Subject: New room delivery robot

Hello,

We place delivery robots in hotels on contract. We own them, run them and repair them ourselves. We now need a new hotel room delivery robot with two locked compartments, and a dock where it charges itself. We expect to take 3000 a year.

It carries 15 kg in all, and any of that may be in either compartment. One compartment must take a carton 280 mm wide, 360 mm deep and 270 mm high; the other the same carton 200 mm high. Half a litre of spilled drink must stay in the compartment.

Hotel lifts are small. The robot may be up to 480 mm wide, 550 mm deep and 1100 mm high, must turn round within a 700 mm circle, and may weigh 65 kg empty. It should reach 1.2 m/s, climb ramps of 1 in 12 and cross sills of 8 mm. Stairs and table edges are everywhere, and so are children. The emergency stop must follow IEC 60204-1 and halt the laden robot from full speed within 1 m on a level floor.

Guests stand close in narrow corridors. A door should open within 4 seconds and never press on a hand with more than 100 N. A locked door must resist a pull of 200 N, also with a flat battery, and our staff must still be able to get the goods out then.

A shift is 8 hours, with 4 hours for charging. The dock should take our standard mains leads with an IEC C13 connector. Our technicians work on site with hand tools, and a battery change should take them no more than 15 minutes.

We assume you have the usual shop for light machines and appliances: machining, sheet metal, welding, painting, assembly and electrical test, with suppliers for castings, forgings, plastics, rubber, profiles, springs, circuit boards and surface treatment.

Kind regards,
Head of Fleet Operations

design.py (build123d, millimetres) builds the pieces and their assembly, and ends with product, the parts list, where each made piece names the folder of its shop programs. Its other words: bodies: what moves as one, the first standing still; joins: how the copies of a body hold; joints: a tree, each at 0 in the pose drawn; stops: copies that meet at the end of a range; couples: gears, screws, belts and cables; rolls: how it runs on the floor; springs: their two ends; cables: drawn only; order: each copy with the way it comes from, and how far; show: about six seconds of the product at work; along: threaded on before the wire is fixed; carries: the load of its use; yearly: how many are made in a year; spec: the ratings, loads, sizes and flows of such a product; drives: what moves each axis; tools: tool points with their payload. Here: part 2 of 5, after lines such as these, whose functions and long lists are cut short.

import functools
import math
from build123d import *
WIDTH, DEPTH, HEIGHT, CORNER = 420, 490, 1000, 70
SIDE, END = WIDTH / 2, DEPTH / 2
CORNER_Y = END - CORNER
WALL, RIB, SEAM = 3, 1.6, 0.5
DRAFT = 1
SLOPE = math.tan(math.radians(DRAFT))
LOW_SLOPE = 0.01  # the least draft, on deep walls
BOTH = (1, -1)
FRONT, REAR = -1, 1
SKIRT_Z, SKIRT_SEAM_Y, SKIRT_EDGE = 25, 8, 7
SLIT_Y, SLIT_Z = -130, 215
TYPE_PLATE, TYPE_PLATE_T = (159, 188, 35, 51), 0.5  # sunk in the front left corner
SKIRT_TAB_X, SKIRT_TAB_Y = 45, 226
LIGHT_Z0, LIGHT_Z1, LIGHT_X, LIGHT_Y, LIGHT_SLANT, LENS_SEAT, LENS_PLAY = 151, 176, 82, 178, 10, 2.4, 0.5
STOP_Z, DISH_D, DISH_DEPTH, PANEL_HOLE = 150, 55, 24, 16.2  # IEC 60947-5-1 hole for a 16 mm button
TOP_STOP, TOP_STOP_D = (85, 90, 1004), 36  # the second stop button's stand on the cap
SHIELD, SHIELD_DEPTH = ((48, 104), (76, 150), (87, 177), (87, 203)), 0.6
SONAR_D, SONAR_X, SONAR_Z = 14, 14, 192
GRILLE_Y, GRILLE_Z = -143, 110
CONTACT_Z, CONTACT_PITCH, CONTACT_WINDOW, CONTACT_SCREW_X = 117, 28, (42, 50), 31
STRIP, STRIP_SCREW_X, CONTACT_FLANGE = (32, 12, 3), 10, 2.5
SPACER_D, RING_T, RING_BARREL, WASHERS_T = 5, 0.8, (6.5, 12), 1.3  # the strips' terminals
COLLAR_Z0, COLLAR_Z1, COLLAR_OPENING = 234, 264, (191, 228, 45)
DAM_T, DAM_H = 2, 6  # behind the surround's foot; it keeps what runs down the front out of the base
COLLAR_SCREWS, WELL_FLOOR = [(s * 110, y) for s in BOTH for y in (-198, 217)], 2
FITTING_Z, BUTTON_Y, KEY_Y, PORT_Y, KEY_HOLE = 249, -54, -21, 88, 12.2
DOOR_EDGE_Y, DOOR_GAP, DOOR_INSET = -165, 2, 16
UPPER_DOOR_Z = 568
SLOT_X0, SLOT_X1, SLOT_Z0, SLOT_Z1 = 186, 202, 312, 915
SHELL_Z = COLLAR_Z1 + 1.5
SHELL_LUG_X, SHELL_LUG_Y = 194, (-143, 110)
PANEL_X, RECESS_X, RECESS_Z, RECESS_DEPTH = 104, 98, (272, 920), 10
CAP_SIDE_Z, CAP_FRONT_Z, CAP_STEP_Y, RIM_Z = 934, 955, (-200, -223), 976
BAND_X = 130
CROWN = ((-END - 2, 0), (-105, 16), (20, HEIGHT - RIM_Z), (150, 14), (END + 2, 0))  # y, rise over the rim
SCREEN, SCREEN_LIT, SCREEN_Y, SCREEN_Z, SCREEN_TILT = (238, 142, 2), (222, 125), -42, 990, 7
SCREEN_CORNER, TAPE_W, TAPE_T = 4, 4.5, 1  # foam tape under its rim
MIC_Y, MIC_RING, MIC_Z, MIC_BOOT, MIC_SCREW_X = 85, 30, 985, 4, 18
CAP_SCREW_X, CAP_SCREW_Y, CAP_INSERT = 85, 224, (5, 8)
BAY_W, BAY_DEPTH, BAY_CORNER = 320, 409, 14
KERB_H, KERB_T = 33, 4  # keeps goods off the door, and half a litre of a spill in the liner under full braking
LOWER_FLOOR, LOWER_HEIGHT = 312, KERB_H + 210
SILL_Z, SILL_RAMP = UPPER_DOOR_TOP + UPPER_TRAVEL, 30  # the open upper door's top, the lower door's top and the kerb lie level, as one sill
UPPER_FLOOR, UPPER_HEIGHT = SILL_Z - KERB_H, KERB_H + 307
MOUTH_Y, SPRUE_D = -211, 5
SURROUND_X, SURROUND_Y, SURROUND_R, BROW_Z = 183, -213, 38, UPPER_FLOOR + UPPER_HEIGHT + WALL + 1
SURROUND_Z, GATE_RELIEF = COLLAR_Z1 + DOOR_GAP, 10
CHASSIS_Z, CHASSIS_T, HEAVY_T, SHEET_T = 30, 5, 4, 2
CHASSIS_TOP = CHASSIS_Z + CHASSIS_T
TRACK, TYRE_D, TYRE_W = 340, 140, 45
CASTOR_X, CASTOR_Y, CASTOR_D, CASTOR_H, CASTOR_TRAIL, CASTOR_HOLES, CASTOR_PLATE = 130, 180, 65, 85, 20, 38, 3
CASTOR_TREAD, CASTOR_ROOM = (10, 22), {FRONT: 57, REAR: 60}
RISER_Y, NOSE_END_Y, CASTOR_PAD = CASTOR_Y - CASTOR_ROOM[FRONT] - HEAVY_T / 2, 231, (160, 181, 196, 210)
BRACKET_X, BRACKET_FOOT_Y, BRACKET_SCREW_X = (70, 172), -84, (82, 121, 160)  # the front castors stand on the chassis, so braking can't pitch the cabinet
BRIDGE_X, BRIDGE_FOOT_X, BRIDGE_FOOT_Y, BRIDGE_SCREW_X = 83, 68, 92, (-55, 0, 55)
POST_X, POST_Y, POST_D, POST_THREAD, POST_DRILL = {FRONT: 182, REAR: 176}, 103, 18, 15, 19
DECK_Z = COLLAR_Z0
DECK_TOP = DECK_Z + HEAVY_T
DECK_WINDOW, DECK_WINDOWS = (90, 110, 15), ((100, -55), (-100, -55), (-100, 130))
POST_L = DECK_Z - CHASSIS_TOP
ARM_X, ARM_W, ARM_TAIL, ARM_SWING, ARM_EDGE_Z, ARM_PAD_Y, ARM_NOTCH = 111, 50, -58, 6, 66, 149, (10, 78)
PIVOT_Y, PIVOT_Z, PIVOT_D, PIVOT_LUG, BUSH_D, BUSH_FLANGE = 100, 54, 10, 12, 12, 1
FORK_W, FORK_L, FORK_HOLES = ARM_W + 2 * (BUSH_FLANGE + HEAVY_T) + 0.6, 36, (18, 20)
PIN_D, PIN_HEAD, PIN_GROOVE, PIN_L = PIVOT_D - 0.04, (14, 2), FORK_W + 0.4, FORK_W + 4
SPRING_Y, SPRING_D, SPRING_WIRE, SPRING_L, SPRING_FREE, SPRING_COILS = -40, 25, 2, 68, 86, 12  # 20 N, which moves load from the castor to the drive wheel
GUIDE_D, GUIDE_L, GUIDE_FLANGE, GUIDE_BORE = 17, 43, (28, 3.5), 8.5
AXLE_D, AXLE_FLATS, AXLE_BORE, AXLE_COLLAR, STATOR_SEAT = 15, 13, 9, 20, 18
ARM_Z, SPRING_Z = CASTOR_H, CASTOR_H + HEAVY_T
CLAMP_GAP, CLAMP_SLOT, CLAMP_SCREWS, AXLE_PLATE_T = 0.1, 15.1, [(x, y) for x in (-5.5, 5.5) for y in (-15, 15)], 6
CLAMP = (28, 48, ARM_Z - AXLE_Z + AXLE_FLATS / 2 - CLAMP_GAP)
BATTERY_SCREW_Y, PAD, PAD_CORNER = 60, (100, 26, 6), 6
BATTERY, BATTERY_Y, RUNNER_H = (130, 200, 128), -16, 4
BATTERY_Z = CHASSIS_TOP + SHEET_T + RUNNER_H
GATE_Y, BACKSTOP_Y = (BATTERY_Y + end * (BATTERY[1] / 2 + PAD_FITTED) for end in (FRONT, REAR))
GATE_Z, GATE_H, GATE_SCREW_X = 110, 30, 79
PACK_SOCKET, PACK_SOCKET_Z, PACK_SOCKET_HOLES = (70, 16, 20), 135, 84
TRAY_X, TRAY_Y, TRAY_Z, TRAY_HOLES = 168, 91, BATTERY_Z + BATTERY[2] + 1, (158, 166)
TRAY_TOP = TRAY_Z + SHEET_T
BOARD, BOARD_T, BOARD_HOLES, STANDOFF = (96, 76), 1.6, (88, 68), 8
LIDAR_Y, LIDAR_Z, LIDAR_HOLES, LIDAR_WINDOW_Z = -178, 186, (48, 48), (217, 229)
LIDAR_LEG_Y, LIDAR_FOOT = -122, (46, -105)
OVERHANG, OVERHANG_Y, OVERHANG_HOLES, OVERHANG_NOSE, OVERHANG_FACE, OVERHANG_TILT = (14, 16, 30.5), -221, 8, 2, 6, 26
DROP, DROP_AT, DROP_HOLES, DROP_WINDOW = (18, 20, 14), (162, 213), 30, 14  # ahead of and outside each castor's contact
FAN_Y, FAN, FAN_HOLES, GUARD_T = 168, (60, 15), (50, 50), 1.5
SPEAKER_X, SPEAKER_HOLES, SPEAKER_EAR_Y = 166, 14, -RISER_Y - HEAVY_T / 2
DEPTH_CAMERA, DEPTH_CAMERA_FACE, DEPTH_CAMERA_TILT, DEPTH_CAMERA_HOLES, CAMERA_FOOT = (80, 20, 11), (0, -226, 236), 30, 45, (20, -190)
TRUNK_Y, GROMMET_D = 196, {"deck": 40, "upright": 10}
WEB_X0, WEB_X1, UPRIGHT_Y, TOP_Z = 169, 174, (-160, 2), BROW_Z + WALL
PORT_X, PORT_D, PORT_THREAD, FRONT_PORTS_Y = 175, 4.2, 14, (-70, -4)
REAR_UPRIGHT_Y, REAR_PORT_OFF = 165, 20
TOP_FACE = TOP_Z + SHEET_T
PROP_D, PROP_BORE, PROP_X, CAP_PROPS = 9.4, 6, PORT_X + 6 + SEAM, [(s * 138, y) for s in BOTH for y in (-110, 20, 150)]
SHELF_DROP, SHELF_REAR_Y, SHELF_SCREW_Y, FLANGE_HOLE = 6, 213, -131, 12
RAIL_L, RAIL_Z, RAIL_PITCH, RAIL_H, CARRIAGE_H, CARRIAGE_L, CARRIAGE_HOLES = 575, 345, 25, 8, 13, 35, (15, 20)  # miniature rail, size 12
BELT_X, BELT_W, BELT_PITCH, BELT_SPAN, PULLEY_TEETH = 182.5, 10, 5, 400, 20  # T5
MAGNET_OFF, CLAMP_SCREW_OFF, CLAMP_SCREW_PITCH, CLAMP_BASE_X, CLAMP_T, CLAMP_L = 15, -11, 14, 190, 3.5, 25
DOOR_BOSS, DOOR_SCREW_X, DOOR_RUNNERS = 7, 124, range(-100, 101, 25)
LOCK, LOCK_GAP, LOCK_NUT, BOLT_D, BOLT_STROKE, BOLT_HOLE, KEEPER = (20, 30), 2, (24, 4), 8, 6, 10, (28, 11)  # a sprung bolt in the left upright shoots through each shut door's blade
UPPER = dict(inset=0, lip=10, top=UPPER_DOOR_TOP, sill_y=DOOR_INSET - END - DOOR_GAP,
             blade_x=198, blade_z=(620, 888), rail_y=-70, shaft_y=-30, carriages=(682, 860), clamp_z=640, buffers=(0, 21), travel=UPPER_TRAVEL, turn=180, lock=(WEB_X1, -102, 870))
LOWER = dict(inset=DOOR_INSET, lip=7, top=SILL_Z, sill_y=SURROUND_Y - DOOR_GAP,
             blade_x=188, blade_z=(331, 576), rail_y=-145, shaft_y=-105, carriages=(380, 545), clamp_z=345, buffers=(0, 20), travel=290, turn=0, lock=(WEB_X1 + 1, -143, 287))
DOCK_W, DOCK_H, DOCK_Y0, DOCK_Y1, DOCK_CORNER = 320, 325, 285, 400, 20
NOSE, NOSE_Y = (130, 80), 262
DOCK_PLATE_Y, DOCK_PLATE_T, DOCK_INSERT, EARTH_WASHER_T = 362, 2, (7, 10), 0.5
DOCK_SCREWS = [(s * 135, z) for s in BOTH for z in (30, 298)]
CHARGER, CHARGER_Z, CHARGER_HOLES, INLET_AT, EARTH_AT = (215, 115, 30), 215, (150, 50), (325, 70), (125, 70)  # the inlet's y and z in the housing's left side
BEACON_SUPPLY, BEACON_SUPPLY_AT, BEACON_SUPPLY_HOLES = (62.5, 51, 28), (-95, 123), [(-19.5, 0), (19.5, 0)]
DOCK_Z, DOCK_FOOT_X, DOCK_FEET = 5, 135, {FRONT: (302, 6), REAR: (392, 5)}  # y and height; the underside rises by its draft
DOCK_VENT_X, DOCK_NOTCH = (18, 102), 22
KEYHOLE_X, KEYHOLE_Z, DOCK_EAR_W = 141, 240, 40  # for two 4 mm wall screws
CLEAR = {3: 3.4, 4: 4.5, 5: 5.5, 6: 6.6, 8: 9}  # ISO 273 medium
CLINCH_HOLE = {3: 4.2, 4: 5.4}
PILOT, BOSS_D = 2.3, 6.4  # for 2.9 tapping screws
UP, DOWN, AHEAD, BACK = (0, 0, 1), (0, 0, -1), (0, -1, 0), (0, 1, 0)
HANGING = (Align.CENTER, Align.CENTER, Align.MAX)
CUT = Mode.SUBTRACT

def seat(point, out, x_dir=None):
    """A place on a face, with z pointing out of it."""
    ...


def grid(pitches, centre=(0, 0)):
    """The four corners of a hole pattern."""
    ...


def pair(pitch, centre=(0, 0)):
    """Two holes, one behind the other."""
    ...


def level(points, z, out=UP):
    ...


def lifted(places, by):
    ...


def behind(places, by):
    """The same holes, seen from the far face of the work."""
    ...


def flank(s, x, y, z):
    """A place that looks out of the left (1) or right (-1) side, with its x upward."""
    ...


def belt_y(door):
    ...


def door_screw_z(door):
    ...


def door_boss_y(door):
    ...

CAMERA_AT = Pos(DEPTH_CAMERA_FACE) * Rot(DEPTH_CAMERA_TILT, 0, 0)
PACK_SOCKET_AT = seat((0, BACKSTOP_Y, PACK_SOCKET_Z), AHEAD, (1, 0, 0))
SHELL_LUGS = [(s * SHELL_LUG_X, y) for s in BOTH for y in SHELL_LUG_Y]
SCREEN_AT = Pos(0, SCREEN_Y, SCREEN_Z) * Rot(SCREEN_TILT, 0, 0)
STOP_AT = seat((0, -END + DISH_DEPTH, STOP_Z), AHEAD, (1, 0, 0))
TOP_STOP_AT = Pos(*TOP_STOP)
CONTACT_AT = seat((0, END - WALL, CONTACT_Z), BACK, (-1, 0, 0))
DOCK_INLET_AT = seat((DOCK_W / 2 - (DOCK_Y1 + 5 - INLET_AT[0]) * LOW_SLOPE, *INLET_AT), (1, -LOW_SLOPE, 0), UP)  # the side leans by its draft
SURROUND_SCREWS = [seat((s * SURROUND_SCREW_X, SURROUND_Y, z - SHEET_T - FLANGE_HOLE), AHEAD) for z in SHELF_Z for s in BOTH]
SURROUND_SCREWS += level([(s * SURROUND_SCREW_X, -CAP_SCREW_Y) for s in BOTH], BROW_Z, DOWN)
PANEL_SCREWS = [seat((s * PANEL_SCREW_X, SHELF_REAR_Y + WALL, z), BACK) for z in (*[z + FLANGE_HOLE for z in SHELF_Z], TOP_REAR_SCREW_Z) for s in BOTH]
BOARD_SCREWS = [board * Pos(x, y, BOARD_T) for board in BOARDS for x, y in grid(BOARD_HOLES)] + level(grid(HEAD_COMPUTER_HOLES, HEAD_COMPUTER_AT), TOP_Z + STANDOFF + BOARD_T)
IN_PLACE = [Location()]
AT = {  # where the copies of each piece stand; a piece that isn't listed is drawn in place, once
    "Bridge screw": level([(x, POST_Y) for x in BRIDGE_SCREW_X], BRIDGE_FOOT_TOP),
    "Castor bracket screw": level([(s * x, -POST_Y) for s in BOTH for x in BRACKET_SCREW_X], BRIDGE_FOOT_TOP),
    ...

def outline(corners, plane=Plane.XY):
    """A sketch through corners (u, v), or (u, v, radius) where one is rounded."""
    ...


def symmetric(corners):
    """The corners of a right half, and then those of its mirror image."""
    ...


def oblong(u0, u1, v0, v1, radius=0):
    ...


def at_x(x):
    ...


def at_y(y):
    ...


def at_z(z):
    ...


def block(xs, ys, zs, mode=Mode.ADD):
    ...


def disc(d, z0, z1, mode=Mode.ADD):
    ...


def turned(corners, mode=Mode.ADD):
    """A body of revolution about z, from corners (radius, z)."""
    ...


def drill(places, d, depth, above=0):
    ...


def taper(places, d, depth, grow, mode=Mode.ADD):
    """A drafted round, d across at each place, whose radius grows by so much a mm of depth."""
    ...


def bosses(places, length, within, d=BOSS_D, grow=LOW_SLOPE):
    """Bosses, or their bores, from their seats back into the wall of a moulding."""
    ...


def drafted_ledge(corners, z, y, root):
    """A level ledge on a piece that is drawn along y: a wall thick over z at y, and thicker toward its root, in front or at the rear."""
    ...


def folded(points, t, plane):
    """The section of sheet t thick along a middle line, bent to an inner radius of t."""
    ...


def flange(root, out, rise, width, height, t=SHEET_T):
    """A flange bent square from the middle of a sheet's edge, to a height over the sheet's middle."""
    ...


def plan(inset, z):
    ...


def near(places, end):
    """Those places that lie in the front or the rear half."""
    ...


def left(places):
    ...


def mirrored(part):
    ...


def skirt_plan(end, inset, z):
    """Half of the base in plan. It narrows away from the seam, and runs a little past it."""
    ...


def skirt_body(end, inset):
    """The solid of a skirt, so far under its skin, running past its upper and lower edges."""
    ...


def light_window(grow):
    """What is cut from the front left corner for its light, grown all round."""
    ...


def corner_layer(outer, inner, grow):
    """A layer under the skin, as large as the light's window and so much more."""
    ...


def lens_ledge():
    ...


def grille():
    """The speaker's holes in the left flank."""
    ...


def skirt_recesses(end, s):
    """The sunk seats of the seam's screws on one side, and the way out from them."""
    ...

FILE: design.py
def skirt(end):
    window, ledge = (Rot(0, 0, 90 + 90 * end) * shape for shape in (light_window(0), lens_ledge()))
    light_bosses = lifted(near(AT["Light board screw"], end), -BOARD_T)
    socket_bosses = lifted(near(AT["Skirt socket screw"], end), -CONTACT_FLANGE)
    with BuildPart() as shell:
        add(skirt_body(end, 0))
        add(skirt_body(end, WALL), mode=CUT)
        for s in BOTH:
            x, y = s * SKIRT_TAB_X, SKIRT_TAB_Y  # forked tabs under the chassis
            tab = [(x - 10, END - 1), (x - 9, y - 7), (x - 2.5, y - 7), (x - 2.3, y + 2.6, 2), (x + 2.3, y + 2.6, 2), (x + 2.5, y - 7), (x + 9, y - 7), (x + 10, END - 1)]
            add(drafted_ledge([(c[0], end * c[1], *c[2:]) for c in tab], CHASSIS_Z - WALL - 0.04, end * (y + 3), end))
        block((-WIDTH, WIDTH), (SKIRT_SEAM_Y + end * SEAM / 2, end * DEPTH), (SKIRT_Z, COLLAR_Z0 - SEAM), Mode.INTERSECT)
        add([window, mirrored(window), *[skirt_recesses(end, s) for s in BOTH]], mode=CUT)
        add([ledge, mirrored(ledge)])
        drill(near(AT["Skirt screw"], end), CLEAR[4] + 0.5, 4)
        add(bosses(light_bosses, 25, skirt_body(end, WALL / 2)))
        taper(light_bosses, PILOT, 9, -LOW_SLOPE, CUT)
        taper(socket_bosses, BOSS_D, DOOR_BOSS + 1, LOW_SLOPE)
        taper(socket_bosses, PILOT, 7.6, -LOW_SLOPE, CUT)
        extrude(outline(symmetric(SHIELD), at_y(end * (END - SHIELD_DEPTH))), 2, dir=(0, end, 0), mode=CUT)
    return shell.part


def lidar_way():
    """The notch by which the front skirt slides round the lidar and the overhang sensor."""
    half = OVERHANG[0] / 2 + 1.5
    with BuildPart() as way:
        extrude(outline(symmetric([(29, SLIT_Y + 9), (27, LIDAR_Y - 27, 26)]), at_z(SLIT_Z - 8)), 80)
        extrude(outline(symmetric([(half + 1, LIDAR_Y), (half, OVERHANG_Y - OVERHANG[1] / 2 - OVERHANG_NOSE - 1.5, 2)]), at_z(SLIT_Z - 8)), 80)
    return way.part


def type_plate_layer(outer, grow):
    """The skin of the front left corner, as large as the type plate and so much more."""
    x0, x1, z0, z1 = TYPE_PLATE
    with BuildPart() as layer:
        extrude(skirt_plan(FRONT, outer, SKIRT_Z), z1)
        extrude(skirt_plan(FRONT, TYPE_PLATE_T, SKIRT_Z), z1, mode=CUT)
        extrude(outline(oblong(x0 - grow, x1 + grow, z0 - grow, z1 + grow, 4 + grow), at_y(-END)), CORNER, dir=BACK, mode=Mode.INTERSECT)
    return layer.part


def make_type_plate():
    return type_plate_layer(0, 0)


def make_front_skirt():
    with BuildPart() as shell:
        add(skirt(FRONT))
        drill([STOP_AT], PANEL_HOLE, WALL + 1, 1)
        drill(AT["Front sonar"], SONAR_D + 0.1, WALL + 1)
        add([lidar_way(), type_plate_layer(-1, 0.4)], mode=CUT)
        block([s * (DEPTH_CAMERA[0] / 2 + 2) for s in BOTH], (SLIT_Y - 1, SLIT_Y + WALL + 1), (LIDAR_WINDOW_Z[1], DECK_Z), CUT)  # passes under the depth camera
        drill(grille(), 2, 6)
    return shell.part


def make_rear_skirt():
    block_bosses = lifted(AT["Contact block screw"], -CONTACT_FLANGE)
    with BuildPart() as shell:
        add(skirt(REAR))
        drill(AT["Rear sonar"], SONAR_D + 0.1, WALL + 1)
        with BuildSketch(Plane(CONTACT_AT)):
            RectangleRounded(*CONTACT_WINDOW, 5)
        extrude(amount=WALL + 1, both=True, mode=CUT)
        taper(block_bosses, BOSS_D, DOOR_BOSS + 1, LOW_SLOPE)
        taper(block_bosses, PILOT, 7.8, -LOW_SLOPE, CUT)
    return shell.part


def make_left_light_lens():
    return corner_layer(0.2, LENS_SEAT - 0.08, -LENS_PLAY)


def make_right_light_lens():
    return mirrored(make_left_light_lens())


def contact_cup(inset):
    w, h = (size / 2 - 1 - inset for size in CONTACT_WINDOW)
    with BuildPart() as cup:
        loft([outline(oblong(-w - d, w + d, -h - d, h + d, 5 - inset + d), at_z(z)) for z, d in ((-inset, 0), (-12, 0.3))])
    return cup.part


def make_contact_block():
    with BuildPart() as cup:
        add(contact_cup(0))
        extrude(outline(oblong(-CONTACT_SCREW_X - 6, CONTACT_SCREW_X + 6, -27, 27, 5), at_z(-DOOR_BOSS)), -CONTACT_FLANGE)
        split(bisect_by=at_z(-DOOR_BOSS - CONTACT_FLANGE))
        add(contact_cup(WALL), mode=CUT)
        drill(level(pair(CONTACT_PITCH, (-STRIP_SCREW_X, 0)) + [(s * CONTACT_SCREW_X, 0) for s in BOTH], 0), CLEAR[3], 12)
        drill(level(pair(CONTACT_PITCH, (STRIP_SCREW_X, 0)), 0), SPACER_D + 0.2, WALL)
        drill(IN_PLACE, 6.1, WALL)
    return cup.part


def make_charging_strip():
    with BuildPart() as strip:
        with BuildSketch():
            RectangleRounded(*STRIP[:2], 3)
        extrude(amount=STRIP[2])
        drill(level([(s * STRIP_SCREW_X, 0) for s in BOTH], STRIP[2]), 3, STRIP[2])
    return strip.part


# ---------------------------------------------------------------- collar, shells, surround and liners
@functools.cache
def collar_body(inset):
    top = COLLAR_Z1 - inset
    with BuildPart() as body:
        extrude(plan(inset - 5 * SLOPE, COLLAR_Z0 - 5), top - COLLAR_Z0 + 5, taper=DRAFT)
        fillet(body.edges().group_by(Axis.Z)[-1], max(2.5 - inset, 0.8))
        taper(behind(AT["Collar screw"], min(inset, WELL_FLOOR)), 9 + 1.6 * inset, 30, SLOPE, CUT)  # wells for its screws
    return body.part


def make_collar():
    x, y0, y1, radius = SURROUND_X - WALL - 1.5, SURROUND_Y + WALL + SEAM, DOOR_EDGE_Y + WALL + SEAM, SURROUND_R - WALL - SEAM
    front = [(x - DAM_T, y0 + DAM_T, radius - DAM_T), (x - DAM_T, y1 + DAM_T)]
    dam = [*front, (SLOT_X1, y1 + DAM_T), (SLOT_X1, y1), (x, y1), (x, y0, radius)]
    with BuildPart() as collar:
        add(collar_body(0))
        add(collar_body(WALL), mode=CUT)
        split(bisect_by=at_z(COLLAR_Z0))
        with BuildSketch(at_z(COLLAR_Z1 - WALL - 1)):
            add(outline(symmetric([*front, (COLLAR_OPENING[0], y1 + DAM_T), COLLAR_OPENING])))
            with Locations(*COLLAR_SCREWS):
                RectangleRounded(24, 26, 4, mode=CUT)
            with Locations(*SHELL_LUGS):
                Circle(8, mode=CUT)
        extrude(amount=WALL + 2, mode=CUT)
        extrude(outline(symmetric(dam), at_z(COLLAR_Z1)), DAM_H, taper=DRAFT)
        drill(AT["Collar screw"], CLEAR[4] + 0.5, WALL)
        taper(level(SHELL_LUGS, COLLAR_Z1 + 6), 4.4, 7, SLOPE)  # pegs for the side shells
        drill([flank(-1, SIDE, y, FITTING_Z) for y in (BUTTON_Y, PORT_Y)], PANEL_HOLE, WALL + 1, 1)
        drill([flank(-1, SIDE, KEY_Y, FITTING_Z)], KEY_HOLE, WALL + 1, 1)
    return collar.part


def shell_body(inset, z0, z1):
    """The solid of the left side shell. Its front and back open toward the middle by their draft."""
    inner = PANEL_X - 10
    back = END - inset - (SIDE - PANEL_X) * LOW_SLOPE
    run = SIDE - inset - inner
    corners = [(inner, DOOR_EDGE_Y + inset - run * SLOPE), (SIDE - inset, DOOR_EDGE_Y + inset, max(2 - inset, 0.8)), (SIDE - inset, back, CORNER - inset), (inner, back + run * LOW_SLOPE)]
    with BuildPart() as body:
        extrude(outline(corners, at_z(z0)), z1 - z0)
    return body.part


def make_left_side_shell():
    z0, z1 = SHELL_Z, CAP_SIDE_Z - SEAM
    inside, lip = SIDE - WALL, SIDE - WALL - 1
    with BuildPart() as shell:
        add(shell_body(0, z0, z1))
        add(shell_body(WALL, z0, z1), mode=CUT)
        block((0, PANEL_X + SEAM), (0, DEPTH), (0, HEIGHT), CUT)
        block((0, SLOT_X1), (-DEPTH, 0), (0, HEIGHT), CUT)
        run = at_y(CORNER_Y - 5), CORNER_Y - 5 - DOOR_EDGE_Y - 8
        for k in range(1, 6):  # ribs
            z = z0 + k * (z1 - z0) / 6
            extrude(outline([(inside + 1, z - RIB / 2), (inside - WALL, z - RIB / 2 + 0.1), (inside - WALL, z + RIB / 2 - 0.1), (inside + 1, z + RIB / 2)], run[0]), run[1])
        props = [seat((PROP_X, y, z0 + (k + 0.5) * (z1 - z0) / 6), (-1, 0, 0)) for y in (FRONT_PORTS_Y[1], REAR_UPRIGHT_Y - REAR_PORT_OFF) for k in range(1, 5)]
        taper(props, PROP_D, inside + 1 - PROP_X, LOW_SLOPE)  # a push on the flank goes through these into the uprights
        taper(props, PROP_BORE, inside - PROP_X, -LOW_SLOPE, CUT)
        tongue = [(inside + 1, z1), (lip, z1), (lip, TOP_FACE + WALL), (lip - WALL, TOP_FACE + WALL), (lip - WALL, z1 - WALL), (inside + 1, z1 - WALL)]
        extrude(outline(tongue, run[0]), run[1])  # rises inside the cap
        for y in SHELL_LUG_Y:
            for z, root in ((z0, inside + 1), (TOP_FACE, lip - 1)):
                extrude(outline([(root, y - 10), (SHELL_LUG_X - 7, y - 8, 3), (SHELL_LUG_X - 7, y + 8, 3), (root, y + 10)], at_z(z)), WALL)
                drill(level([(SHELL_LUG_X, y)], z + WALL), CLEAR[4] + 0.5, WALL)
    return shell.part


def make_right_side_shell():
    return mirrored(make_left_side_shell())


@functools.cache
def rear_panel_body(inset):
    with BuildPart() as body:
        block((-SIDE, SIDE), (SHELF_REAR_Y - 60, END - inset), (COLLAR_Z0 - 40, HEIGHT))
        loft([outline(oblong(-RECESS_X - d, RECESS_X + d, RECESS_Z[0] - d, RECESS_Z[1] + d, 16 + d), at_y(y)) for y, d in ((END - inset, 0.6 * inset), (END - inset - RECESS_DEPTH, 0.6 * inset - 6))], mode=CUT)
        taper(behind(PANEL_SCREWS, inset), 9 + 1.6 * inset, 26, SLOPE, CUT)  # wells for the service screws
    return body.part


def make_rear_panel():
    with BuildPart() as panel:
        add(rear_panel_body(0))
        add(rear_panel_body(WALL), mode=CUT)
        block((-PANEL_X, PANEL_X), (0, DEPTH), (COLLAR_Z1 + SEAM, CAP_SIDE_Z - SEAM), Mode.INTERSECT)
        drill(PANEL_SCREWS, CLEAR[4] + 0.5, WALL)
    return panel.part


@functools.cache
def surround_body(inset):
    x, y = SURROUND_X - inset, DOOR_EDGE_Y + inset
    with BuildPart() as body:
        extrude(outline(symmetric([(x - 0.8, SURROUND_Y + inset, SURROUND_R - inset), (x, y), (WIDTH, y), (WIDTH, 0)]), at_z(COLLAR_Z0 - 40)), HEIGHT)
    return body.part


def mouth(floor, height, grow, y):
    """A compartment's section at y, grown all round."""
    return outline(oblong(-BAY_W / 2 - grow, BAY_W / 2 + grow, floor - grow, floor + height + grow, BAY_CORNER + grow), at_y(y))


def make_front_surround():
    bays = ((LOWER_FLOOR, LOWER_HEIGHT), (UPPER_FLOOR, UPPER_HEIGHT))
    with BuildPart() as sockets:  # the liners' mouths sit in these
        for bay in bays:
            loft([mouth(*bay, WALL + 2.5, SURROUND_Y), mouth(*bay, WALL + 2.3, MOUTH_Y + 12)])
        add(surround_body(WALL / 2), mode=Mode.INTERSECT)
    with BuildPart() as surround:
        add(surround_body(0))
        add(drafted_ledge(symmetric([(SURROUND_X - 14, SURROUND_Y + 20), (SURROUND_X - 24, -END + 7, 12)]), BROW_Z, SURROUND_Y - WALL, REAR))  # the brow under the top plate
        add(surround_body(WALL), mode=CUT)
        block((SEAM - SLOT_X1, SLOT_X1 - SEAM), (-DEPTH, 0), (SURROUND_Z, TOP_Z), Mode.INTERSECT)
        add(sockets.part)
        for bay in bays:
            loft([mouth(*bay, WALL + 0.3, SURROUND_Y - 1), mouth(*bay, WALL + 0.55, MOUTH_Y + 13)], mode=CUT)
        for s in BOTH:
            block((s * SLOT_X0, s * SIDE), (-DEPTH, 0), (SLOT_Z0, SLOT_Z1), CUT)
        drill(SURROUND_SCREWS, CLEAR[4] + 0.5, WALL)
        drill(near(AT["Cap screw"], FRONT), CLEAR[4] + 0.5, WALL + 1, 1)
    return surround.part


@functools.cache
def liner_body(height, grow):
    """The room of a compartment with its floor on z = 0, grown into the liner's wall."""
    with BuildPart() as body:
        extrude(mouth(0, height, grow + 5 * LOW_SLOPE, MOUTH_Y - 5), BAY_DEPTH + 5 + grow, dir=BACK, taper=math.degrees(math.atan(LOW_SLOPE)))
        fillet(body.edges().group_by(Axis.Y)[-1], 6 + grow)
    return body.part


def liner(height):
    seats = [Pos(0, 0, -LOWER_FLOOR) * place for place in lifted(AT["Liner screw"][:4], -SHEET_T)]
    with BuildPart() as tub:
        add(liner_body(height, WALL))
        taper(seats, BOSS_D, 11, SLOPE)
        taper([seat((0, SHELF_REAR_Y - SHEET_T, height / 2), BACK)], SPRUE_D, 11, SLOPE)  # the sprue's stub
        add(liner_body(height, 0), mode=CUT)
        split(bisect_by=at_y(MOUTH_Y), keep=Keep.BOTTOM)
        taper(seats, PILOT, 10, -LOW_SLOPE, CUT)
    return tub.part


def make_upper_liner():
    return liner(UPPER_HEIGHT)


def make_lower_liner():
    return liner(LOWER_HEIGHT)


def make_kerb():
    """Bonded watertight across a liner's mouth, where it would keep the liner on its core."""
    with BuildPart() as kerb:
        add(liner_body(LOWER_HEIGHT, -0.12))
        section = [(MOUTH_Y, -1), (MOUTH_Y + KERB_T, -1), (MOUTH_Y + KERB_T, KERB_H - KERB_T * SLOPE, 1), (MOUTH_Y, KERB_H)]
        extrude(outline(section, Plane.YZ), BAY_W, both=True, mode=Mode.INTERSECT)
    return kerb.part


# ---------------------------------------------------------------- doors
def door_plan(inset):
    """A door's plan as a tall solid, so far inside the cabinet's skin."""
    with BuildPart() as body:
        extrude(outline(symmetric([(SIDE - inset + 20 * SLOPE, 20 - CORNER_Y), (SIDE - inset - (CORNER - inset) * SLOPE, inset - END, CORNER - inset)])), HEIGHT + 50)
    return body.part


def cap_edge(below):
    """The cap's lower edge seen from the side, from the door's edge forward, lowered by so much."""
    return [(CAP_STEP_Y[0] - 0.4 * below, CAP_SIDE_Z - below), (CAP_STEP_Y[1] - 0.4 * below, CAP_FRONT_Z - below)]


def door_body(door, inset):
    """A door as a solid, so far under its skin. Its upper and lower edges close toward the front by their draft."""
    y0, y1 = -END - 5, 25 - CORNER_Y
    lean = (y1 - y0) * LOW_SLOPE
    if door is UPPER:
        low, high = cap_edge(DOOR_GAP + inset)
        step = [high] if inset else [low, high]  # only the front has a lip along the top
        z0, top = UPPER_DOOR_Z, [(y1, step[0][1] + (y1 - step[0][0]) * SLOPE), *step, (y0, high[1] - (high[0] - y0) * LOW_SLOPE)]
    else:
        z0, top = COLLAR_Z1 + DOOR_GAP, [(y1, SILL_Z - inset), (y0, SILL_Z - inset - lean)]
    with BuildPart() as body:
        add(door_plan(door["inset"] + inset))
        extrude(outline([(y0, z0 + inset + lean), (y1, z0 + inset), *top], Plane.YZ), WIDTH, both=True, mode=Mode.INTERSECT)
    return body.part


def door_back(door):
    """The room behind a door's lips. The upper lip runs straight across the corners, as part of the sill."""
    with BuildPart() as room:
        add(door_plan(door["inset"] + door["lip"]))
        block((-SIDE, SIDE), (-END, door["sill_y"]), (door["top"] - 2 * WALL, 2 * HEIGHT), CUT)
    return room.part


def runner_section(x, wall_y, tip_y):
    root = RIB / 2 + 0.1
    tip = root - (tip_y - wall_y + 1) * LOW_SLOPE
    return outline([(x - root, wall_y - 1), (x + root, wall_y - 1), (x + tip, tip_y), (x - tip, tip_y)])


def door_panel(door):
    seats = [seat((s * DOOR_SCREW_X, door_boss_y(door), z), BACK) for s in BOTH for z in door_screw_z(door)]
    inside, lip, edge, top = -END + door["inset"] + WALL, -END + door["inset"] + door["lip"], door["sill_y"], door["top"]
    with BuildPart() as runners:  # as deep as the lips, so that goods which lean on the door slide past lips and ribs
        for x in DOOR_RUNNERS:
            extrude(runner_section(x, inside, edge), HEIGHT)
        extrude(outline([(-END, 0), (lip, 0), (lip, top - SILL_RAMP), (edge, top - 2 * WALL), (edge, top), (-END, top)], Plane.YZ), SIDE, both=True, mode=Mode.INTERSECT)
        add(door_body(door, WALL / 2), mode=Mode.INTERSECT)
    with BuildPart() as panel:
        add(door_body(door, 0))
        add([door_body(door, WALL), door_back(door)], mode=CUT)
        split(bisect_by=at_y(DOOR_EDGE_Y - DOOR_GAP))
        for z in door_screw_z(door):  # ribs from boss to boss
            extrude(outline([(inside - 1, z - RIB / 2), (inside + 5, z - RIB / 2 + 0.1), (inside + 5, z + RIB / 2 - 0.1), (inside - 1, z + RIB / 2)], Plane.YZ), DOOR_SCREW_X, both=True)
        add(runners.part)
        taper(seats, BOSS_D, DOOR_BOSS + 1, SLOPE)
        taper(seats, PILOT, DOOR_BOSS + 1.1, -LOW_SLOPE, CUT)
    return panel.part


def make_upper_door():
    return door_panel(UPPER)


def make_lower_door():
    return door_panel(LOWER)


def door_bracket(door):
    """The left blade of a door: rolled round the corner, and back through the slot to its carriages."""
    x, y = door["blade_x"], door_boss_y(door)
    z0, z1 = door["blade_z"]
    radius, tail = -CORNER_Y - y, belt_y(door) - 4.5
    with BuildPart() as blade:
        extrude(outline([(DOOR_SCREW_X - 12, y), (x + SHEET_T, y, radius), (x + SHEET_T, tail), (x, tail), (x, y + SHEET_T, radius - SHEET_T), (DOOR_SCREW_X - 12, y + SHEET_T)], at_z(z0)), z1 - z0)
        drill([seat((DOOR_SCREW_X, y, z), AHEAD) for z in door_screw_z(door)], CLEAR[3] + 0.4, SHEET_T)
        drill([flank(1, x + SHEET_T, door["rail_y"] + v, z + u) for z in door["carriages"] for u, v in grid(CARRIAGE_HOLES)], CLEAR[3], SHEET_T)
        drill([flank(1, x + SHEET_T, *hole) for hole in pair(CLAMP_SCREW_PITCH, (belt_y(door) + CLAMP_SCREW_OFF, door["clamp_z"]))], CLEAR[3] if door is UPPER else CLINCH_HOLE[3], SHEET_T)
    return blade.part


def locking_bracket(door):
    """A left blade with the hole for its bolt; the lower door's lies in a tail below the slot."""
    _, y, z = door["lock"]
    half, foot, root = KEEPER[0] / 2, z - KEEPER[1], door["blade_z"][0]
    with BuildPart() as blade:
        add(door_bracket(door))
        if z < root:
            extrude(outline([(y - half, root), (y - half, foot, 5), (y + half, foot, 5), (y + half, root)], at_x(door["blade_x"])), SHEET_T)
        drill([flank(1, door["blade_x"] + SHEET_T, y, z)], BOLT_HOLE, SHEET_T)
    return blade.part


def make_upper_left_bracket():
    return locking_bracket(UPPER)


def make_upper_right_bracket():
    return mirrored(door_bracket(UPPER))


def make_lower_left_bracket():
    return locking_bracket(LOWER)


def make_lower_right_bracket():
    return mirrored(door_bracket(LOWER))


def belt_clamp(door):
    """A comb that is pushed over the belt's front run, whose pitch line is y = 0."""
    tip, face, half = BELT_X - BELT_W / 2, CLAMP_BASE_X + CLAMP_T, CLAMP_L / 2
    holes = pair(CLAMP_SCREW_PITCH, (CLAMP_SCREW_OFF, 0))
    with BuildPart() as clamp:
        extrude(outline(oblong(CLAMP_SCREW_OFF - 4.5, MAGNET_OFF + 5, -half - 1, half + 1, 3), at_x(CLAMP_BASE_X)), CLAMP_T, taper=DRAFT)
        ends = ((tip, 0), (CLAMP_BASE_X, 0.12))
        loft([outline(oblong(-3.4 - d, -0.6 + d, -half - d, half + d), at_x(x)) for x, d in ends])
        combs = []
        for x, d in ends:
            teeth = [(y - d, k * BELT_PITCH + z) for k in range(-2, 3) for y, z in ((1.8, -1.4 - d), (0.9, -1 - d), (0.9, 1 + d), (1.8, 1.4 + d))]
            combs.append(outline([(4.4 + d, half + d), (4.4 + d, -half - d), (1.8 - d, -half - d), *teeth, (1.8 - d, half + d)], at_x(x)))
        loft(combs)
        drill([seat((CLAMP_BASE_X, MAGNET_OFF, 0), (-1, 0, 0))], 5.1, 2)
        if door is UPPER:
            seats = [flank(1, door["blade_x"], *hole) for hole in holes]
            taper(seats, BOSS_D, door["blade_x"] - face, SLOPE)
            taper(seats, PILOT, door["blade_x"] - CLAMP_BASE_X, -LOW_SLOPE, CUT)
        else:
            drill([flank(1, face, *hole) for hole in holes], CLEAR[3], CLAMP_T)
    return clamp.part


def make_upper_belt_clamp():
    return belt_clamp(UPPER)


def make_lower_belt_clamp():
    return belt_clamp(LOWER)


# ---------------------------------------------------------------- top cap
def crown_section(x, share, inset):
    """The cap seen from the side at x, with that share of the crown's rise."""
    with BuildSketch(at_x(x)) as section:
        with BuildLine():
            arch = Spline(*[(y, RIM_Z - inset + share * rise) for y, rise in CROWN])
            Polyline(arch @ 1, (CROWN[-1][0], CAP_SIDE_Z - 20), (CROWN[0][0], CAP_SIDE_Z - 20), arch @ 0)
        make_face()
    return section.sketch


@functools.cache
def cap_body(inset):
    w, h = SCREEN[0] / 2 + 0.3 + inset, SCREEN[1] / 2 + inset
    with BuildPart() as roof:
        extrude(crown_section(-BAND_X, 1, inset), 2 * BAND_X, dir=(1, 0, 0))
        for s in BOTH:
            loft([crown_section(s * BAND_X, 1, inset), crown_section(s * (SIDE + 2), 0.01, inset)], ruled=True)
    with BuildPart() as pocket:
        extrude(outline(oblong(-w - 1, w + 1, SCREEN_Y - h - 1, SCREEN_Y + h + 1, 4 + inset), at_z(HEIGHT + 5)), -35, taper=1.5)
        split(bisect_by=Plane(SCREEN_AT).offset(-SCREEN[2] - TAPE_T - inset))
    with BuildPart() as stand:  # a level seat for the top stop button
        taper(lifted([TOP_STOP_AT], -inset), TOP_STOP_D - 2 * inset, 20, SLOPE)
        fillet(stand.edges().group_by(Axis.Z)[-1], max(2.5 - inset, 0.8))
    with BuildPart() as body:
        extrude(plan(inset - 5 * SLOPE, CAP_SIDE_Z - 5), HEIGHT - CAP_SIDE_Z + 10, taper=DRAFT)
        add(roof.part, mode=Mode.INTERSECT)
        add(pocket.part, mode=CUT)
        add(stand.part)
    return body.part


def under_cap(raised=0):
    """All that lies under the cap's stepped lower edge."""
    low, high = cap_edge(-raised)
    with BuildPart() as room:
        extrude(outline([(DEPTH, UPPER_FLOOR), (DEPTH, low[1]), low, high, (-DEPTH, high[1]), (-DEPTH, UPPER_FLOOR)], Plane.YZ), WIDTH, both=True)
    return room.part


def make_top_cap():
    feet = AT["Cap insert"]
    mic_seats = lifted(AT["Microphone screw"], -BOARD_T)
    props = level(CAP_PROPS, TOP_FACE + SEAM, DOWN)  # a hand on the cap bears through these on the top plate
    ears = [seat(ear.position + (0, MIC_Y, MIC_Z + MIC_BOOT), DOWN) for ear in PolarLocations(MIC_RING, 6, start_angle=30)]  # a tube from each microphone to the air
    with BuildPart() as cap:
        add(cap_body(0))
        add([cap_body(WALL), under_cap()], mode=CUT)
        extrude(outline(oblong(4.5 - SCREEN[0] / 2, SCREEN[0] / 2 - 4.5, SCREEN_Y + 5 - SCREEN[1] / 2, SCREEN_Y + SCREEN[1] / 2 - 4, 2), at_z(CAP_FRONT_Z)), 60, mode=CUT)
        add([bosses(places, 60, cap_body(WALL / 2), d) for places, d in ((feet, 9), (mic_seats, BOSS_D), (props, PROP_D), (ears, 5))])
        add(bosses(props, 60, cap_body(WALL), PROP_BORE, -LOW_SLOPE), mode=CUT)
        drill(feet, *CAP_INSERT)
        for foot in lifted(feet, -CAP_INSERT[1]):
            taper([foot], CAP_INSERT[0] - 0.2, RIM_Z + 0.5 - foot.position.Z, -LOW_SLOPE, CUT)
        taper(mic_seats, PILOT, 8.6, -LOW_SLOPE, CUT)
        drill(ears, 2, HEIGHT - MIC_Z, 1)
        drill([TOP_STOP_AT], PANEL_HOLE, WALL + 1, 1)
    return cap.part


def make_screen_tape():
    with BuildPart() as tape:
        with BuildSketch():
            RectangleRounded(*SCREEN[:2], SCREEN_CORNER)
            RectangleRounded(SCREEN[0] - 2 * TAPE_W, SCREEN[1] - 2 * TAPE_W, SCREEN_CORNER / 2, mode=CUT)
        extrude(amount=TAPE_T)
    return tape.part


# ---------------------------------------------------------------- dock
@functools.cache
def dock_body(inset):
    half, y0, y1 = DOCK_W / 2 - inset, DOCK_Y0 + inset, DOCK_Y1 + 5
    lean = (y1 - y0) * LOW_SLOPE
    w, h = NOSE[0] / 2 - inset, NOSE[1] / 2 - inset
    with BuildPart() as body:
        extrude(outline(symmetric([(half, y1), (half - lean, y0, DOCK_CORNER - inset)]), at_z(-1)), DOCK_H + 2)
        extrude(outline([(y0, DOCK_Z + inset + lean - 5 * LOW_SLOPE), (y1, DOCK_Z + inset - 5 * LOW_SLOPE), (y1, DOCK_H - inset), (y0, DOCK_H - inset - lean)], Plane.YZ), DOCK_W, both=True, mode=Mode.INTERSECT)
        fillet([edge for edge in body.edges() if abs(edge.center().Z - DOCK_H / 2) > DOCK_H / 3 and edge.center().Y < y1 - 1], 6 - inset)
        loft([outline(oblong(-w - d, w + d, CONTACT_Z - h - d, CONTACT_Z + h + d, 12 - inset + d), at_y(y)) for y, d in ((NOSE_Y + inset, 0), (y0, 3))])
    return body.part


def rim_notches():
    # at a wall, air rises behind the plate through the notches below and above
    x0, x1 = DOCK_VENT_X
    y0, y1 = DOCK_Y1 - DOCK_NOTCH, DOCK_Y1 + 1
    with BuildPart() as ways:
        for s in BOTH:
            for rim in (DOCK_Z, DOCK_H):
                extrude(outline([(s * x0, y1), (s * (x0 + 1), y0, 4), (s * (x1 - 1), y0, 4), (s * x1, y1)], at_z(rim)), 8, both=True)
    return ways.part


def make_dock_housing():
    seats = AT["Dock insert"]
    with BuildPart() as housing:
        add(dock_body(0))
        add([dock_body(WALL), rim_notches()], mode=CUT)
        split(bisect_by=at_y(DOCK_Y1))
        add(bosses(seats, DOCK_PLATE_Y - DOCK_Y0, dock_body(WALL / 2), 12))
        drill(seats, *DOCK_INSERT)
        taper(lifted(seats, -DOCK_INSERT[1]), DOCK_INSERT[0] - 0.2, DOCK_PLATE_Y - DOCK_Y0 - WALL - DOCK_INSERT[1], -LOW_SLOPE, CUT)
        drill(AT["Dock contact"], 12.2, WALL)
        drill(AT["Dock beacon"], 6.1, WALL)
        with BuildSketch(Plane(DOCK_INLET_AT)):  # IEC 60320 C14 snap-in inlet
            RectangleRounded(27.4, 19.8, 1)
        extrude(amount=WALL + 1, both=True, mode=CUT)
    return housing.part

def make_dock_plate():
    """An ear on each side reaches back to the wall."""
    half, t, wall = DOCK_W / 2 - 5, DOCK_PLATE_T, DOCK_PLATE_Y + DOCK_PLATE_T - DOCK_Y1
    ear = [(half - 4 * t, t / 2), (half - t / 2, t / 2), (half - t / 2, wall + t / 2), (KEYHOLE_X - 10, wall + t / 2)]
    with BuildPart() as plate:
        with BuildSketch():
            add(outline(oblong(-half, half, DOCK_Z + 5, DOCK_H - 5, 5)))
            with Locations(*DOCK_SCREWS):
                Circle(CLEAR[6] / 2 + 0.2, mode=CUT)
            with Locations(*grid(CHARGER_HOLES, (0, CHARGER_Z)), EARTH_AT):
                Circle(CLEAR[4] / 2, mode=CUT)
            with Locations(BEACON_SUPPLY_AT), Locations(*BEACON_SUPPLY_HOLES):
                Circle(CLEAR[3] / 2, mode=CUT)
            with Locations((-40, 70), (0, 296)):  # vents
                with GridLocations(10, 0, 17, 1):
                    SlotOverall(30, 4, rotation=90, mode=CUT)
            with Locations(*[(s * half, KEYHOLE_Z) for s in BOTH]):  # reliefs
                Rectangle(6 * t, DOCK_EAR_W + 2 * t, mode=CUT)
        extrude(amount=t)
        for s in BOTH:
            extrude(folded([(s * x, z) for x, z in ear], t, at_y(KEYHOLE_Z)), DOCK_EAR_W / 2, both=True)
        with BuildSketch(at_z(wall)):
            with Locations(*[(s * KEYHOLE_X, KEYHOLE_Z) for s in BOTH]):
                SlotOverall(20, CLEAR[4], rotation=90)
                with Locations((0, -6)):
                    Circle(4.5)
        extrude(amount=t, mode=CUT)
    return plate.part


# ---------------------------------------------------------------- chassis
def screw_holes(d, *names, depth=25):
    """Holes of one size under the screws that are named."""
    drill([place for name in names for place in AT[name]], d, depth)


def make_chassis_plate():
    edge, nose, notch, wheel_y = SIDE - 5, END - 8, TRACK / 2 - 32, TYRE_D / 2 + 8
    half = []
    for end in (REAR, FRONT):
        bay_x, bay_y = CASTOR_X - CASTOR_ROOM[end], CASTOR_Y - CASTOR_ROOM[end]
        half += [(x, end * y, r) for x, y, r in [(bay_x, nose, 8), (bay_x, bay_y, 50), (edge, bay_y, 8), (edge, wheel_y, 8), (notch, wheel_y, 5)][::end]]
    with BuildPart() as plate:
        extrude(outline(symmetric(half), at_z(CHASSIS_Z)), CHASSIS_T)
        screw_holes(5, "Bridge screw", "Castor bracket screw", "Battery tray screw")
        screw_holes(4, "Skirt tab screw")
        screw_holes(CLEAR[5], "Pivot cheek screw")
        screw_holes(CLEAR[6], "Post screw")
        screw_holes(8, "Preload nut")
    return plate.part


def step_section(end, foot_y, top_y):
    """A Z from the chassis up to the castors' height."""
    foot, top = CHASSIS_TOP + HEAVY_T / 2, CASTOR_H + HEAVY_T / 2
    return folded([(foot_y, foot), (end * RISER_Y, foot), (end * RISER_Y, top), (top_y, top)], HEAVY_T, Plane.YZ)


def castor_pad(end, edge_x):
    """The outer corners of the plate over a castor and its drop sensor."""
    nose_x, wide_x, y0, y1 = CASTOR_PAD
    return [(x, end * y, 5) for x, y in ((edge_x, CASTOR_Y), (wide_x, y0), (wide_x, y1), (nose_x, NOSE_END_Y))]


def castor_bracket(ear):
    """The left front castor's. A strip of its riser may run on upward as an ear for the speaker."""
    x0, x1 = BRACKET_X
    ear_x, root_y, root_z = 2 * SPEAKER_X - x1, -RISER_Y - 3 * HEAVY_T, CASTOR_H - 2 * HEAVY_T
    edge_x = ear_x - HEAVY_T if ear else x1
    with BuildPart() as bracket:
        extrude(Pos(x0, 0, 0) * step_section(FRONT, BRACKET_FOOT_Y, root_y), x1 - x0, dir=(1, 0, 0))
        if ear:
            top = GRILLE_Z + SPEAKER_HOLES
            block((edge_x, SIDE), (-END, 0), (root_z, DECK_Z), CUT)
            extrude(outline([(ear_x, root_z), (x1, root_z), (x1, top, 3), (ear_x, top, 3)], at_y(SPEAKER_EAR_Y)), HEAVY_T, dir=BACK)
            screw_holes(4, "Speaker screw")
        extrude(outline([(x0, root_y), (edge_x, root_y), *castor_pad(FRONT, edge_x), (x0, -NOSE_END_Y, 5)], at_z(CASTOR_H)), HEAVY_T)
        screw_holes(CLEAR[5], "Castor screw", "Castor bracket screw")
        screw_holes(3, "Drop sensor screw")
        screw_holes(DROP_WINDOW, "Drop sensor")
    return bracket.part


def make_left_castor_bracket():
    return castor_bracket(ear=True)


def make_right_castor_bracket():
    return mirrored(castor_bracket(ear=False))


def make_rear_bridge():
    """It carries the fan and the switchgear between the rockers."""
    with BuildPart() as bridge:
        extrude(step_section(REAR, BRIDGE_FOOT_Y, FAN_Y + FAN[0] / 2 + 10), BRIDGE_X, both=True)
        fillet(bridge.edges().filter_by(Axis.Z).group_by(Axis.Y)[-1], 5)
        for s in BOTH:  # the foot ends short of the rockers' pivots
            block((s * BRIDGE_FOOT_X, s * SIDE), (0, END), (CHASSIS_Z, PIVOT_Z + PIVOT_LUG), CUT)
        screw_holes(CLEAR[5], "Bridge screw")
        screw_holes(4, "Fan screw", "Switchgear screw")
        with BuildSketch(at_z(CASTOR_H)):  # the fan's inlet
            with Locations(*[(9 * k, FAN_Y) for k in range(-2, 3)]):
                SlotOverall(40, 5.5, rotation=90)
        extrude(amount=HEAVY_T, mode=CUT)
    return bridge.part


def make_pivot_cheek():
    x, z = (FORK_W - HEAVY_T) / 2, CHASSIS_TOP + HEAVY_T / 2
    with BuildPart() as cheek:
        extrude(folded([(0.5, z), (x, z), (x, PIVOT_Z + PIVOT_LUG)], HEAVY_T, at_y(0)), FORK_L / 2, both=True)
        fillet(cheek.edges().filter_by(Axis.X).group_by(Axis.Z)[-1], 10)
        drill([flank(1, FORK_W / 2, 0, PIVOT_Z)], PIVOT_D, HEAVY_T)
        drill(left(level(grid(FORK_HOLES), CHASSIS_TOP + HEAVY_T)), 5, HEAVY_T)
    return cheek.part


def make_left_rocker():
    """A channel, open below. Its outer flange ends where its back widens to a pad for the rear castor and a drop sensor."""
    x0, x1, z = ARM_X - (ARM_W - HEAVY_T) / 2, ARM_X + (ARM_W - HEAVY_T) / 2, ARM_Z + HEAVY_T / 2
    notch, notch_z = ARM_NOTCH
    nose, lug_z, relief_x, pad_x = NOSE_END_Y, PIVOT_Z - PIVOT_LUG, x1 - 2 * HEAVY_T, CASTOR_PAD[0]
    lug = [(PIVOT_Y - 22, ARM_EDGE_Z, 4), (PIVOT_Y - 9, lug_z, 10), (PIVOT_Y + 9, lug_z, 10), (PIVOT_Y + 22, ARM_EDGE_Z, 4)]
    over_axle = [(-notch, ARM_EDGE_Z), (-notch, notch_z, 4), (notch, notch_z, 4), (notch, ARM_EDGE_Z)]
    side = [(ARM_TAIL, DECK_Z), (ARM_TAIL, ARM_EDGE_Z, 4), *over_axle, *lug, (nose, ARM_EDGE_Z, 4), (nose, DECK_Z)]
    pad = [(ARM_X, ARM_PAD_Y), (pad_x, ARM_PAD_Y, 5), *castor_pad(REAR, pad_x), (ARM_X, nose)]
    with BuildPart() as rocker:
        extrude(folded([(x0, CHASSIS_TOP), (x0, z), (x1, z), (x1, CHASSIS_TOP)], HEAVY_T, at_y(0)), END, both=True)
        extrude(outline(side, Plane.YZ), SIDE, mode=Mode.INTERSECT)
        extrude(outline(oblong(relief_x, SIDE, ARM_PAD_Y - 5, DEPTH, 2)), DECK_Z, mode=CUT)
        extrude(outline(pad, at_z(ARM_Z)), HEAVY_T)
        drill([flank(1, ARM_X + ARM_W / 2, PIVOT_Y, PIVOT_Z)], BUSH_D, ARM_W)
        for d, name in ((CLEAR[6], "Axle clamp screw"), (CLEAR[5], "Castor screw"), (3, "Drop sensor screw"), (DROP_WINDOW, "Drop sensor")):
            screw_holes(d, name)
        with BuildSketch(at_z(ARM_Z)):  # the preload screw passes here through the whole swing
            with Locations((ARM_X, SPRING_Y - 1)):
                SlotOverall(18, 9.5, rotation=90)
        extrude(amount=HEAVY_T, mode=CUT)
    return rocker.part


def make_right_rocker():
    return mirrored(make_left_rocker())


def make_pivot_pin():
    r, head_r, head_h = PIN_D / 2, PIN_HEAD[0] / 2, PIN_HEAD[1]
    with BuildPart() as pin:
        turned([(0, head_h), (head_r, head_h), (head_r, 0), (r, 0), (r, 0.8 - PIN_L), (r - 0.8, -PIN_L), (0, -PIN_L)])
        turned(oblong(4, r + 1, -PIN_GROOVE - 1.05, -PIN_GROOVE), CUT)  # DIN 6799, size 8
    return pin.part


def make_spring_guide():
    with BuildPart() as guide:
        disc(GUIDE_D, -GUIDE_L, 0)
        chamfer(guide.edges().sort_by(Axis.Z)[0], 1)
        disc(GUIDE_FLANGE[0], 0, GUIDE_FLANGE[1])
        Hole(GUIDE_BORE / 2)
    return guide.part


def tube(bore, outside, z0, z1):
    with BuildPart() as ring:
        turned(oblong(bore / 2, outside / 2, z0, z1))
    return ring.part


def make_suspension_spring():
    return tube(SPRING_D - 2 * SPRING_WIRE, SPRING_D, 0, SPRING_L)


def make_axle_clamp():
    with BuildPart() as clamp:
        Box(*CLAMP, align=HANGING)
        Box(CLAMP[0], CLAMP_SLOT, AXLE_FLATS - CLAMP_GAP, align=HANGING, mode=CUT)
        drill(level(CLAMP_SCREWS, 0), CLEAR[6], CLAMP[2])
    return clamp.part


def make_axle_plate():
    with BuildPart() as plate:
        with BuildSketch():
            RectangleRounded(*CLAMP[:2], 3)
        extrude(amount=AXLE_PLATE_T)
        drill(level(CLAMP_SCREWS, AXLE_PLATE_T), 6, AXLE_PLATE_T)
    return plate.part


def make_post():
    with BuildPart() as post:
        disc(POST_D, 0, POST_L)
        chamfer(post.edges().filter_by(GeomType.CIRCLE), 0.5)
        ends = [seat((0, 0, POST_L), UP), seat((0, 0, 0), DOWN)]
        drill(ends, 6, POST_THREAD)
        drill(ends, 5, POST_DRILL)
    return post.part


def make_battery_tray():
    """The battery slides in from the front onto the socket in the backstop. Two ears take the gate, and four tabs carry the electronics tray."""
    x, floor, top = BATTERY[0] / 2 + 1 + SHEET_T / 2, CHASSIS_TOP + SHEET_T / 2, TRAY_Z - SHEET_T / 2
    mouth_y, root, tab_x, tab_y, stop_x = GATE_Y + 2 * SHEET_T, BACKSTOP_Y - SHEET_T, TRAY_HOLES[0] / 2 + 8, TRAY_HOLES[1] / 2 - 8, PAD[0] / 2 + 2
    with BuildPart() as tray:
        extrude(folded(symmetric([(tab_x, top), (x, top), (x, floor)]), SHEET_T, at_y(TRAY_Y)), TRAY_Y - mouth_y, dir=AHEAD)
        for ys in ((-tab_y, tab_y), (-END, -TRAY_Y)):
            block((-SIDE, SIDE), ys, (TRAY_Z - 8, TRAY_TOP), CUT)
        block((-stop_x - 4, stop_x + 4), (root - SHEET_T, END), (CHASSIS_Z, BATTERY_Z), CUT)
        flange((0, root, floor), BACK, UP, 2 * stop_x, PACK_SOCKET_Z + PACK_SOCKET[1] - floor)
        for s in BOTH:
            flange((s * x, mouth_y, GATE_Z), AHEAD, (s, 0, 0), GATE_H, GATE_SCREW_X + 8 - x)
        with BuildSketch(Plane(PACK_SOCKET_AT)):
            Rectangle(PACK_SOCKET[0] + 1, PACK_SOCKET[1] + 1)
        extrude(amount=-SHEET_T, mode=CUT)
        screw_holes(CLEAR[5], "Battery tray screw")
        screw_holes(CLEAR[3], "Battery socket screw")
        screw_holes(CLINCH_HOLE[4], "Tray screw", "Gate screw")
    return tray.part


def make_battery_gate():
    """With the front skirt and this bar off, the battery is drawn out by its handle."""
    with BuildPart() as gate:
        extrude(outline(oblong(-GATE_SCREW_X - 8, GATE_SCREW_X + 8, GATE_Z - GATE_H / 2, GATE_Z + GATE_H / 2, 4), at_y(GATE_Y)), HEAVY_T, dir=AHEAD)
        screw_holes(CLEAR[4] + 1, "Gate screw")
    return gate.part


def make_battery_pad():
    with BuildPart() as pad:
        with BuildSketch():
            RectangleRounded(*PAD[:2], PAD_CORNER)
        extrude(amount=PAD[2])
    return pad.part


def make_electronics_tray():
    with BuildPart() as tray:
        extrude(outline(oblong(-TRAY_X, TRAY_X, -TRAY_Y, TRAY_Y, 6), at_z(TRAY_Z)), SHEET_T)
        screw_holes(CLEAR[4] + 0.5, "Tray screw")
        screw_holes(CLINCH_HOLE[4], "Module screw")
        drill(BOARD_SCREWS[:8], CLINCH_HOLE[3], STANDOFF + BOARD_T)
    return tray.part


def make_lidar_bracket():
    """It hangs from the deck, above the battery's way out."""
    shelf, foot = LIDAR_Z - HEAVY_T / 2, DECK_Z - HEAVY_T / 2
    x, y = LIDAR_FOOT
    with BuildPart() as bracket:
        extrude(folded([(OVERHANG_Y - OVERHANG[1] / 2 - 2, shelf), (LIDAR_LEG_Y, shelf), (LIDAR_LEG_Y, foot), (y, foot)], HEAVY_T, Plane.YZ), 30, both=True)
        extrude(outline(oblong(-x - 8, x + 8, y - 8, y + 8, 3), at_z(DECK_Z)), -HEAVY_T)
        screw_holes(CLEAR[4], "Lidar bracket screw")
        screw_holes(CLEAR[3], "Lidar screw", "Overhang sensor screw")
    return bracket.part


def make_camera_bracket():
    foot, top = DECK_TOP + SHEET_T / 2, (CAMERA_AT * Pos(0, DEPTH_CAMERA[1] + SHEET_T / 2, 6)).position
    knee = top.Y + (top.Z - foot) * math.tan(math.radians(DEPTH_CAMERA_TILT))
    with BuildPart() as bracket:
        extrude(folded([(CAMERA_FOOT[1] + 8, foot), (knee, foot), (top.Y, top.Z)], SHEET_T, Plane.YZ), CAMERA_FOOT[0] + 8, both=True)
        screw_holes(CLEAR[4], "Camera bracket screw")
        screw_holes(CLEAR[3], "Depth camera screw")
    return bracket.part


def make_deck():
    with BuildPart() as deck:
        extrude(plan(WALL + 1.5, DECK_Z), HEAVY_T)
        screw_holes(CLEAR[6], "Deck screw")
        screw_holes(CLEAR[5], "Upright screw")
        screw_holes(4, "Collar screw", "Strap screw", "Motor bracket screw", "Lidar bracket screw", "Camera bracket screw", "Brake relay screw")
        screw_holes(3, "Inertial sensor screw")
        drill(BOARD_SCREWS[8:12], CLINCH_HOLE[3], STANDOFF + BOARD_T)
        screw_holes(GROMMET_D["deck"], "Deck grommet")
        with BuildSketch(at_z(DECK_Z)):
            with Locations(*DECK_WINDOWS):
                RectangleRounded(*DECK_WINDOW)
            with Locations(DEPTH_CAMERA_FACE[:2]):
                RectangleRounded(DEPTH_CAMERA[0] + 6, 2 * DEPTH_CAMERA[1], 3)
        extrude(amount=HEAVY_T, mode=CUT)
    return deck.part
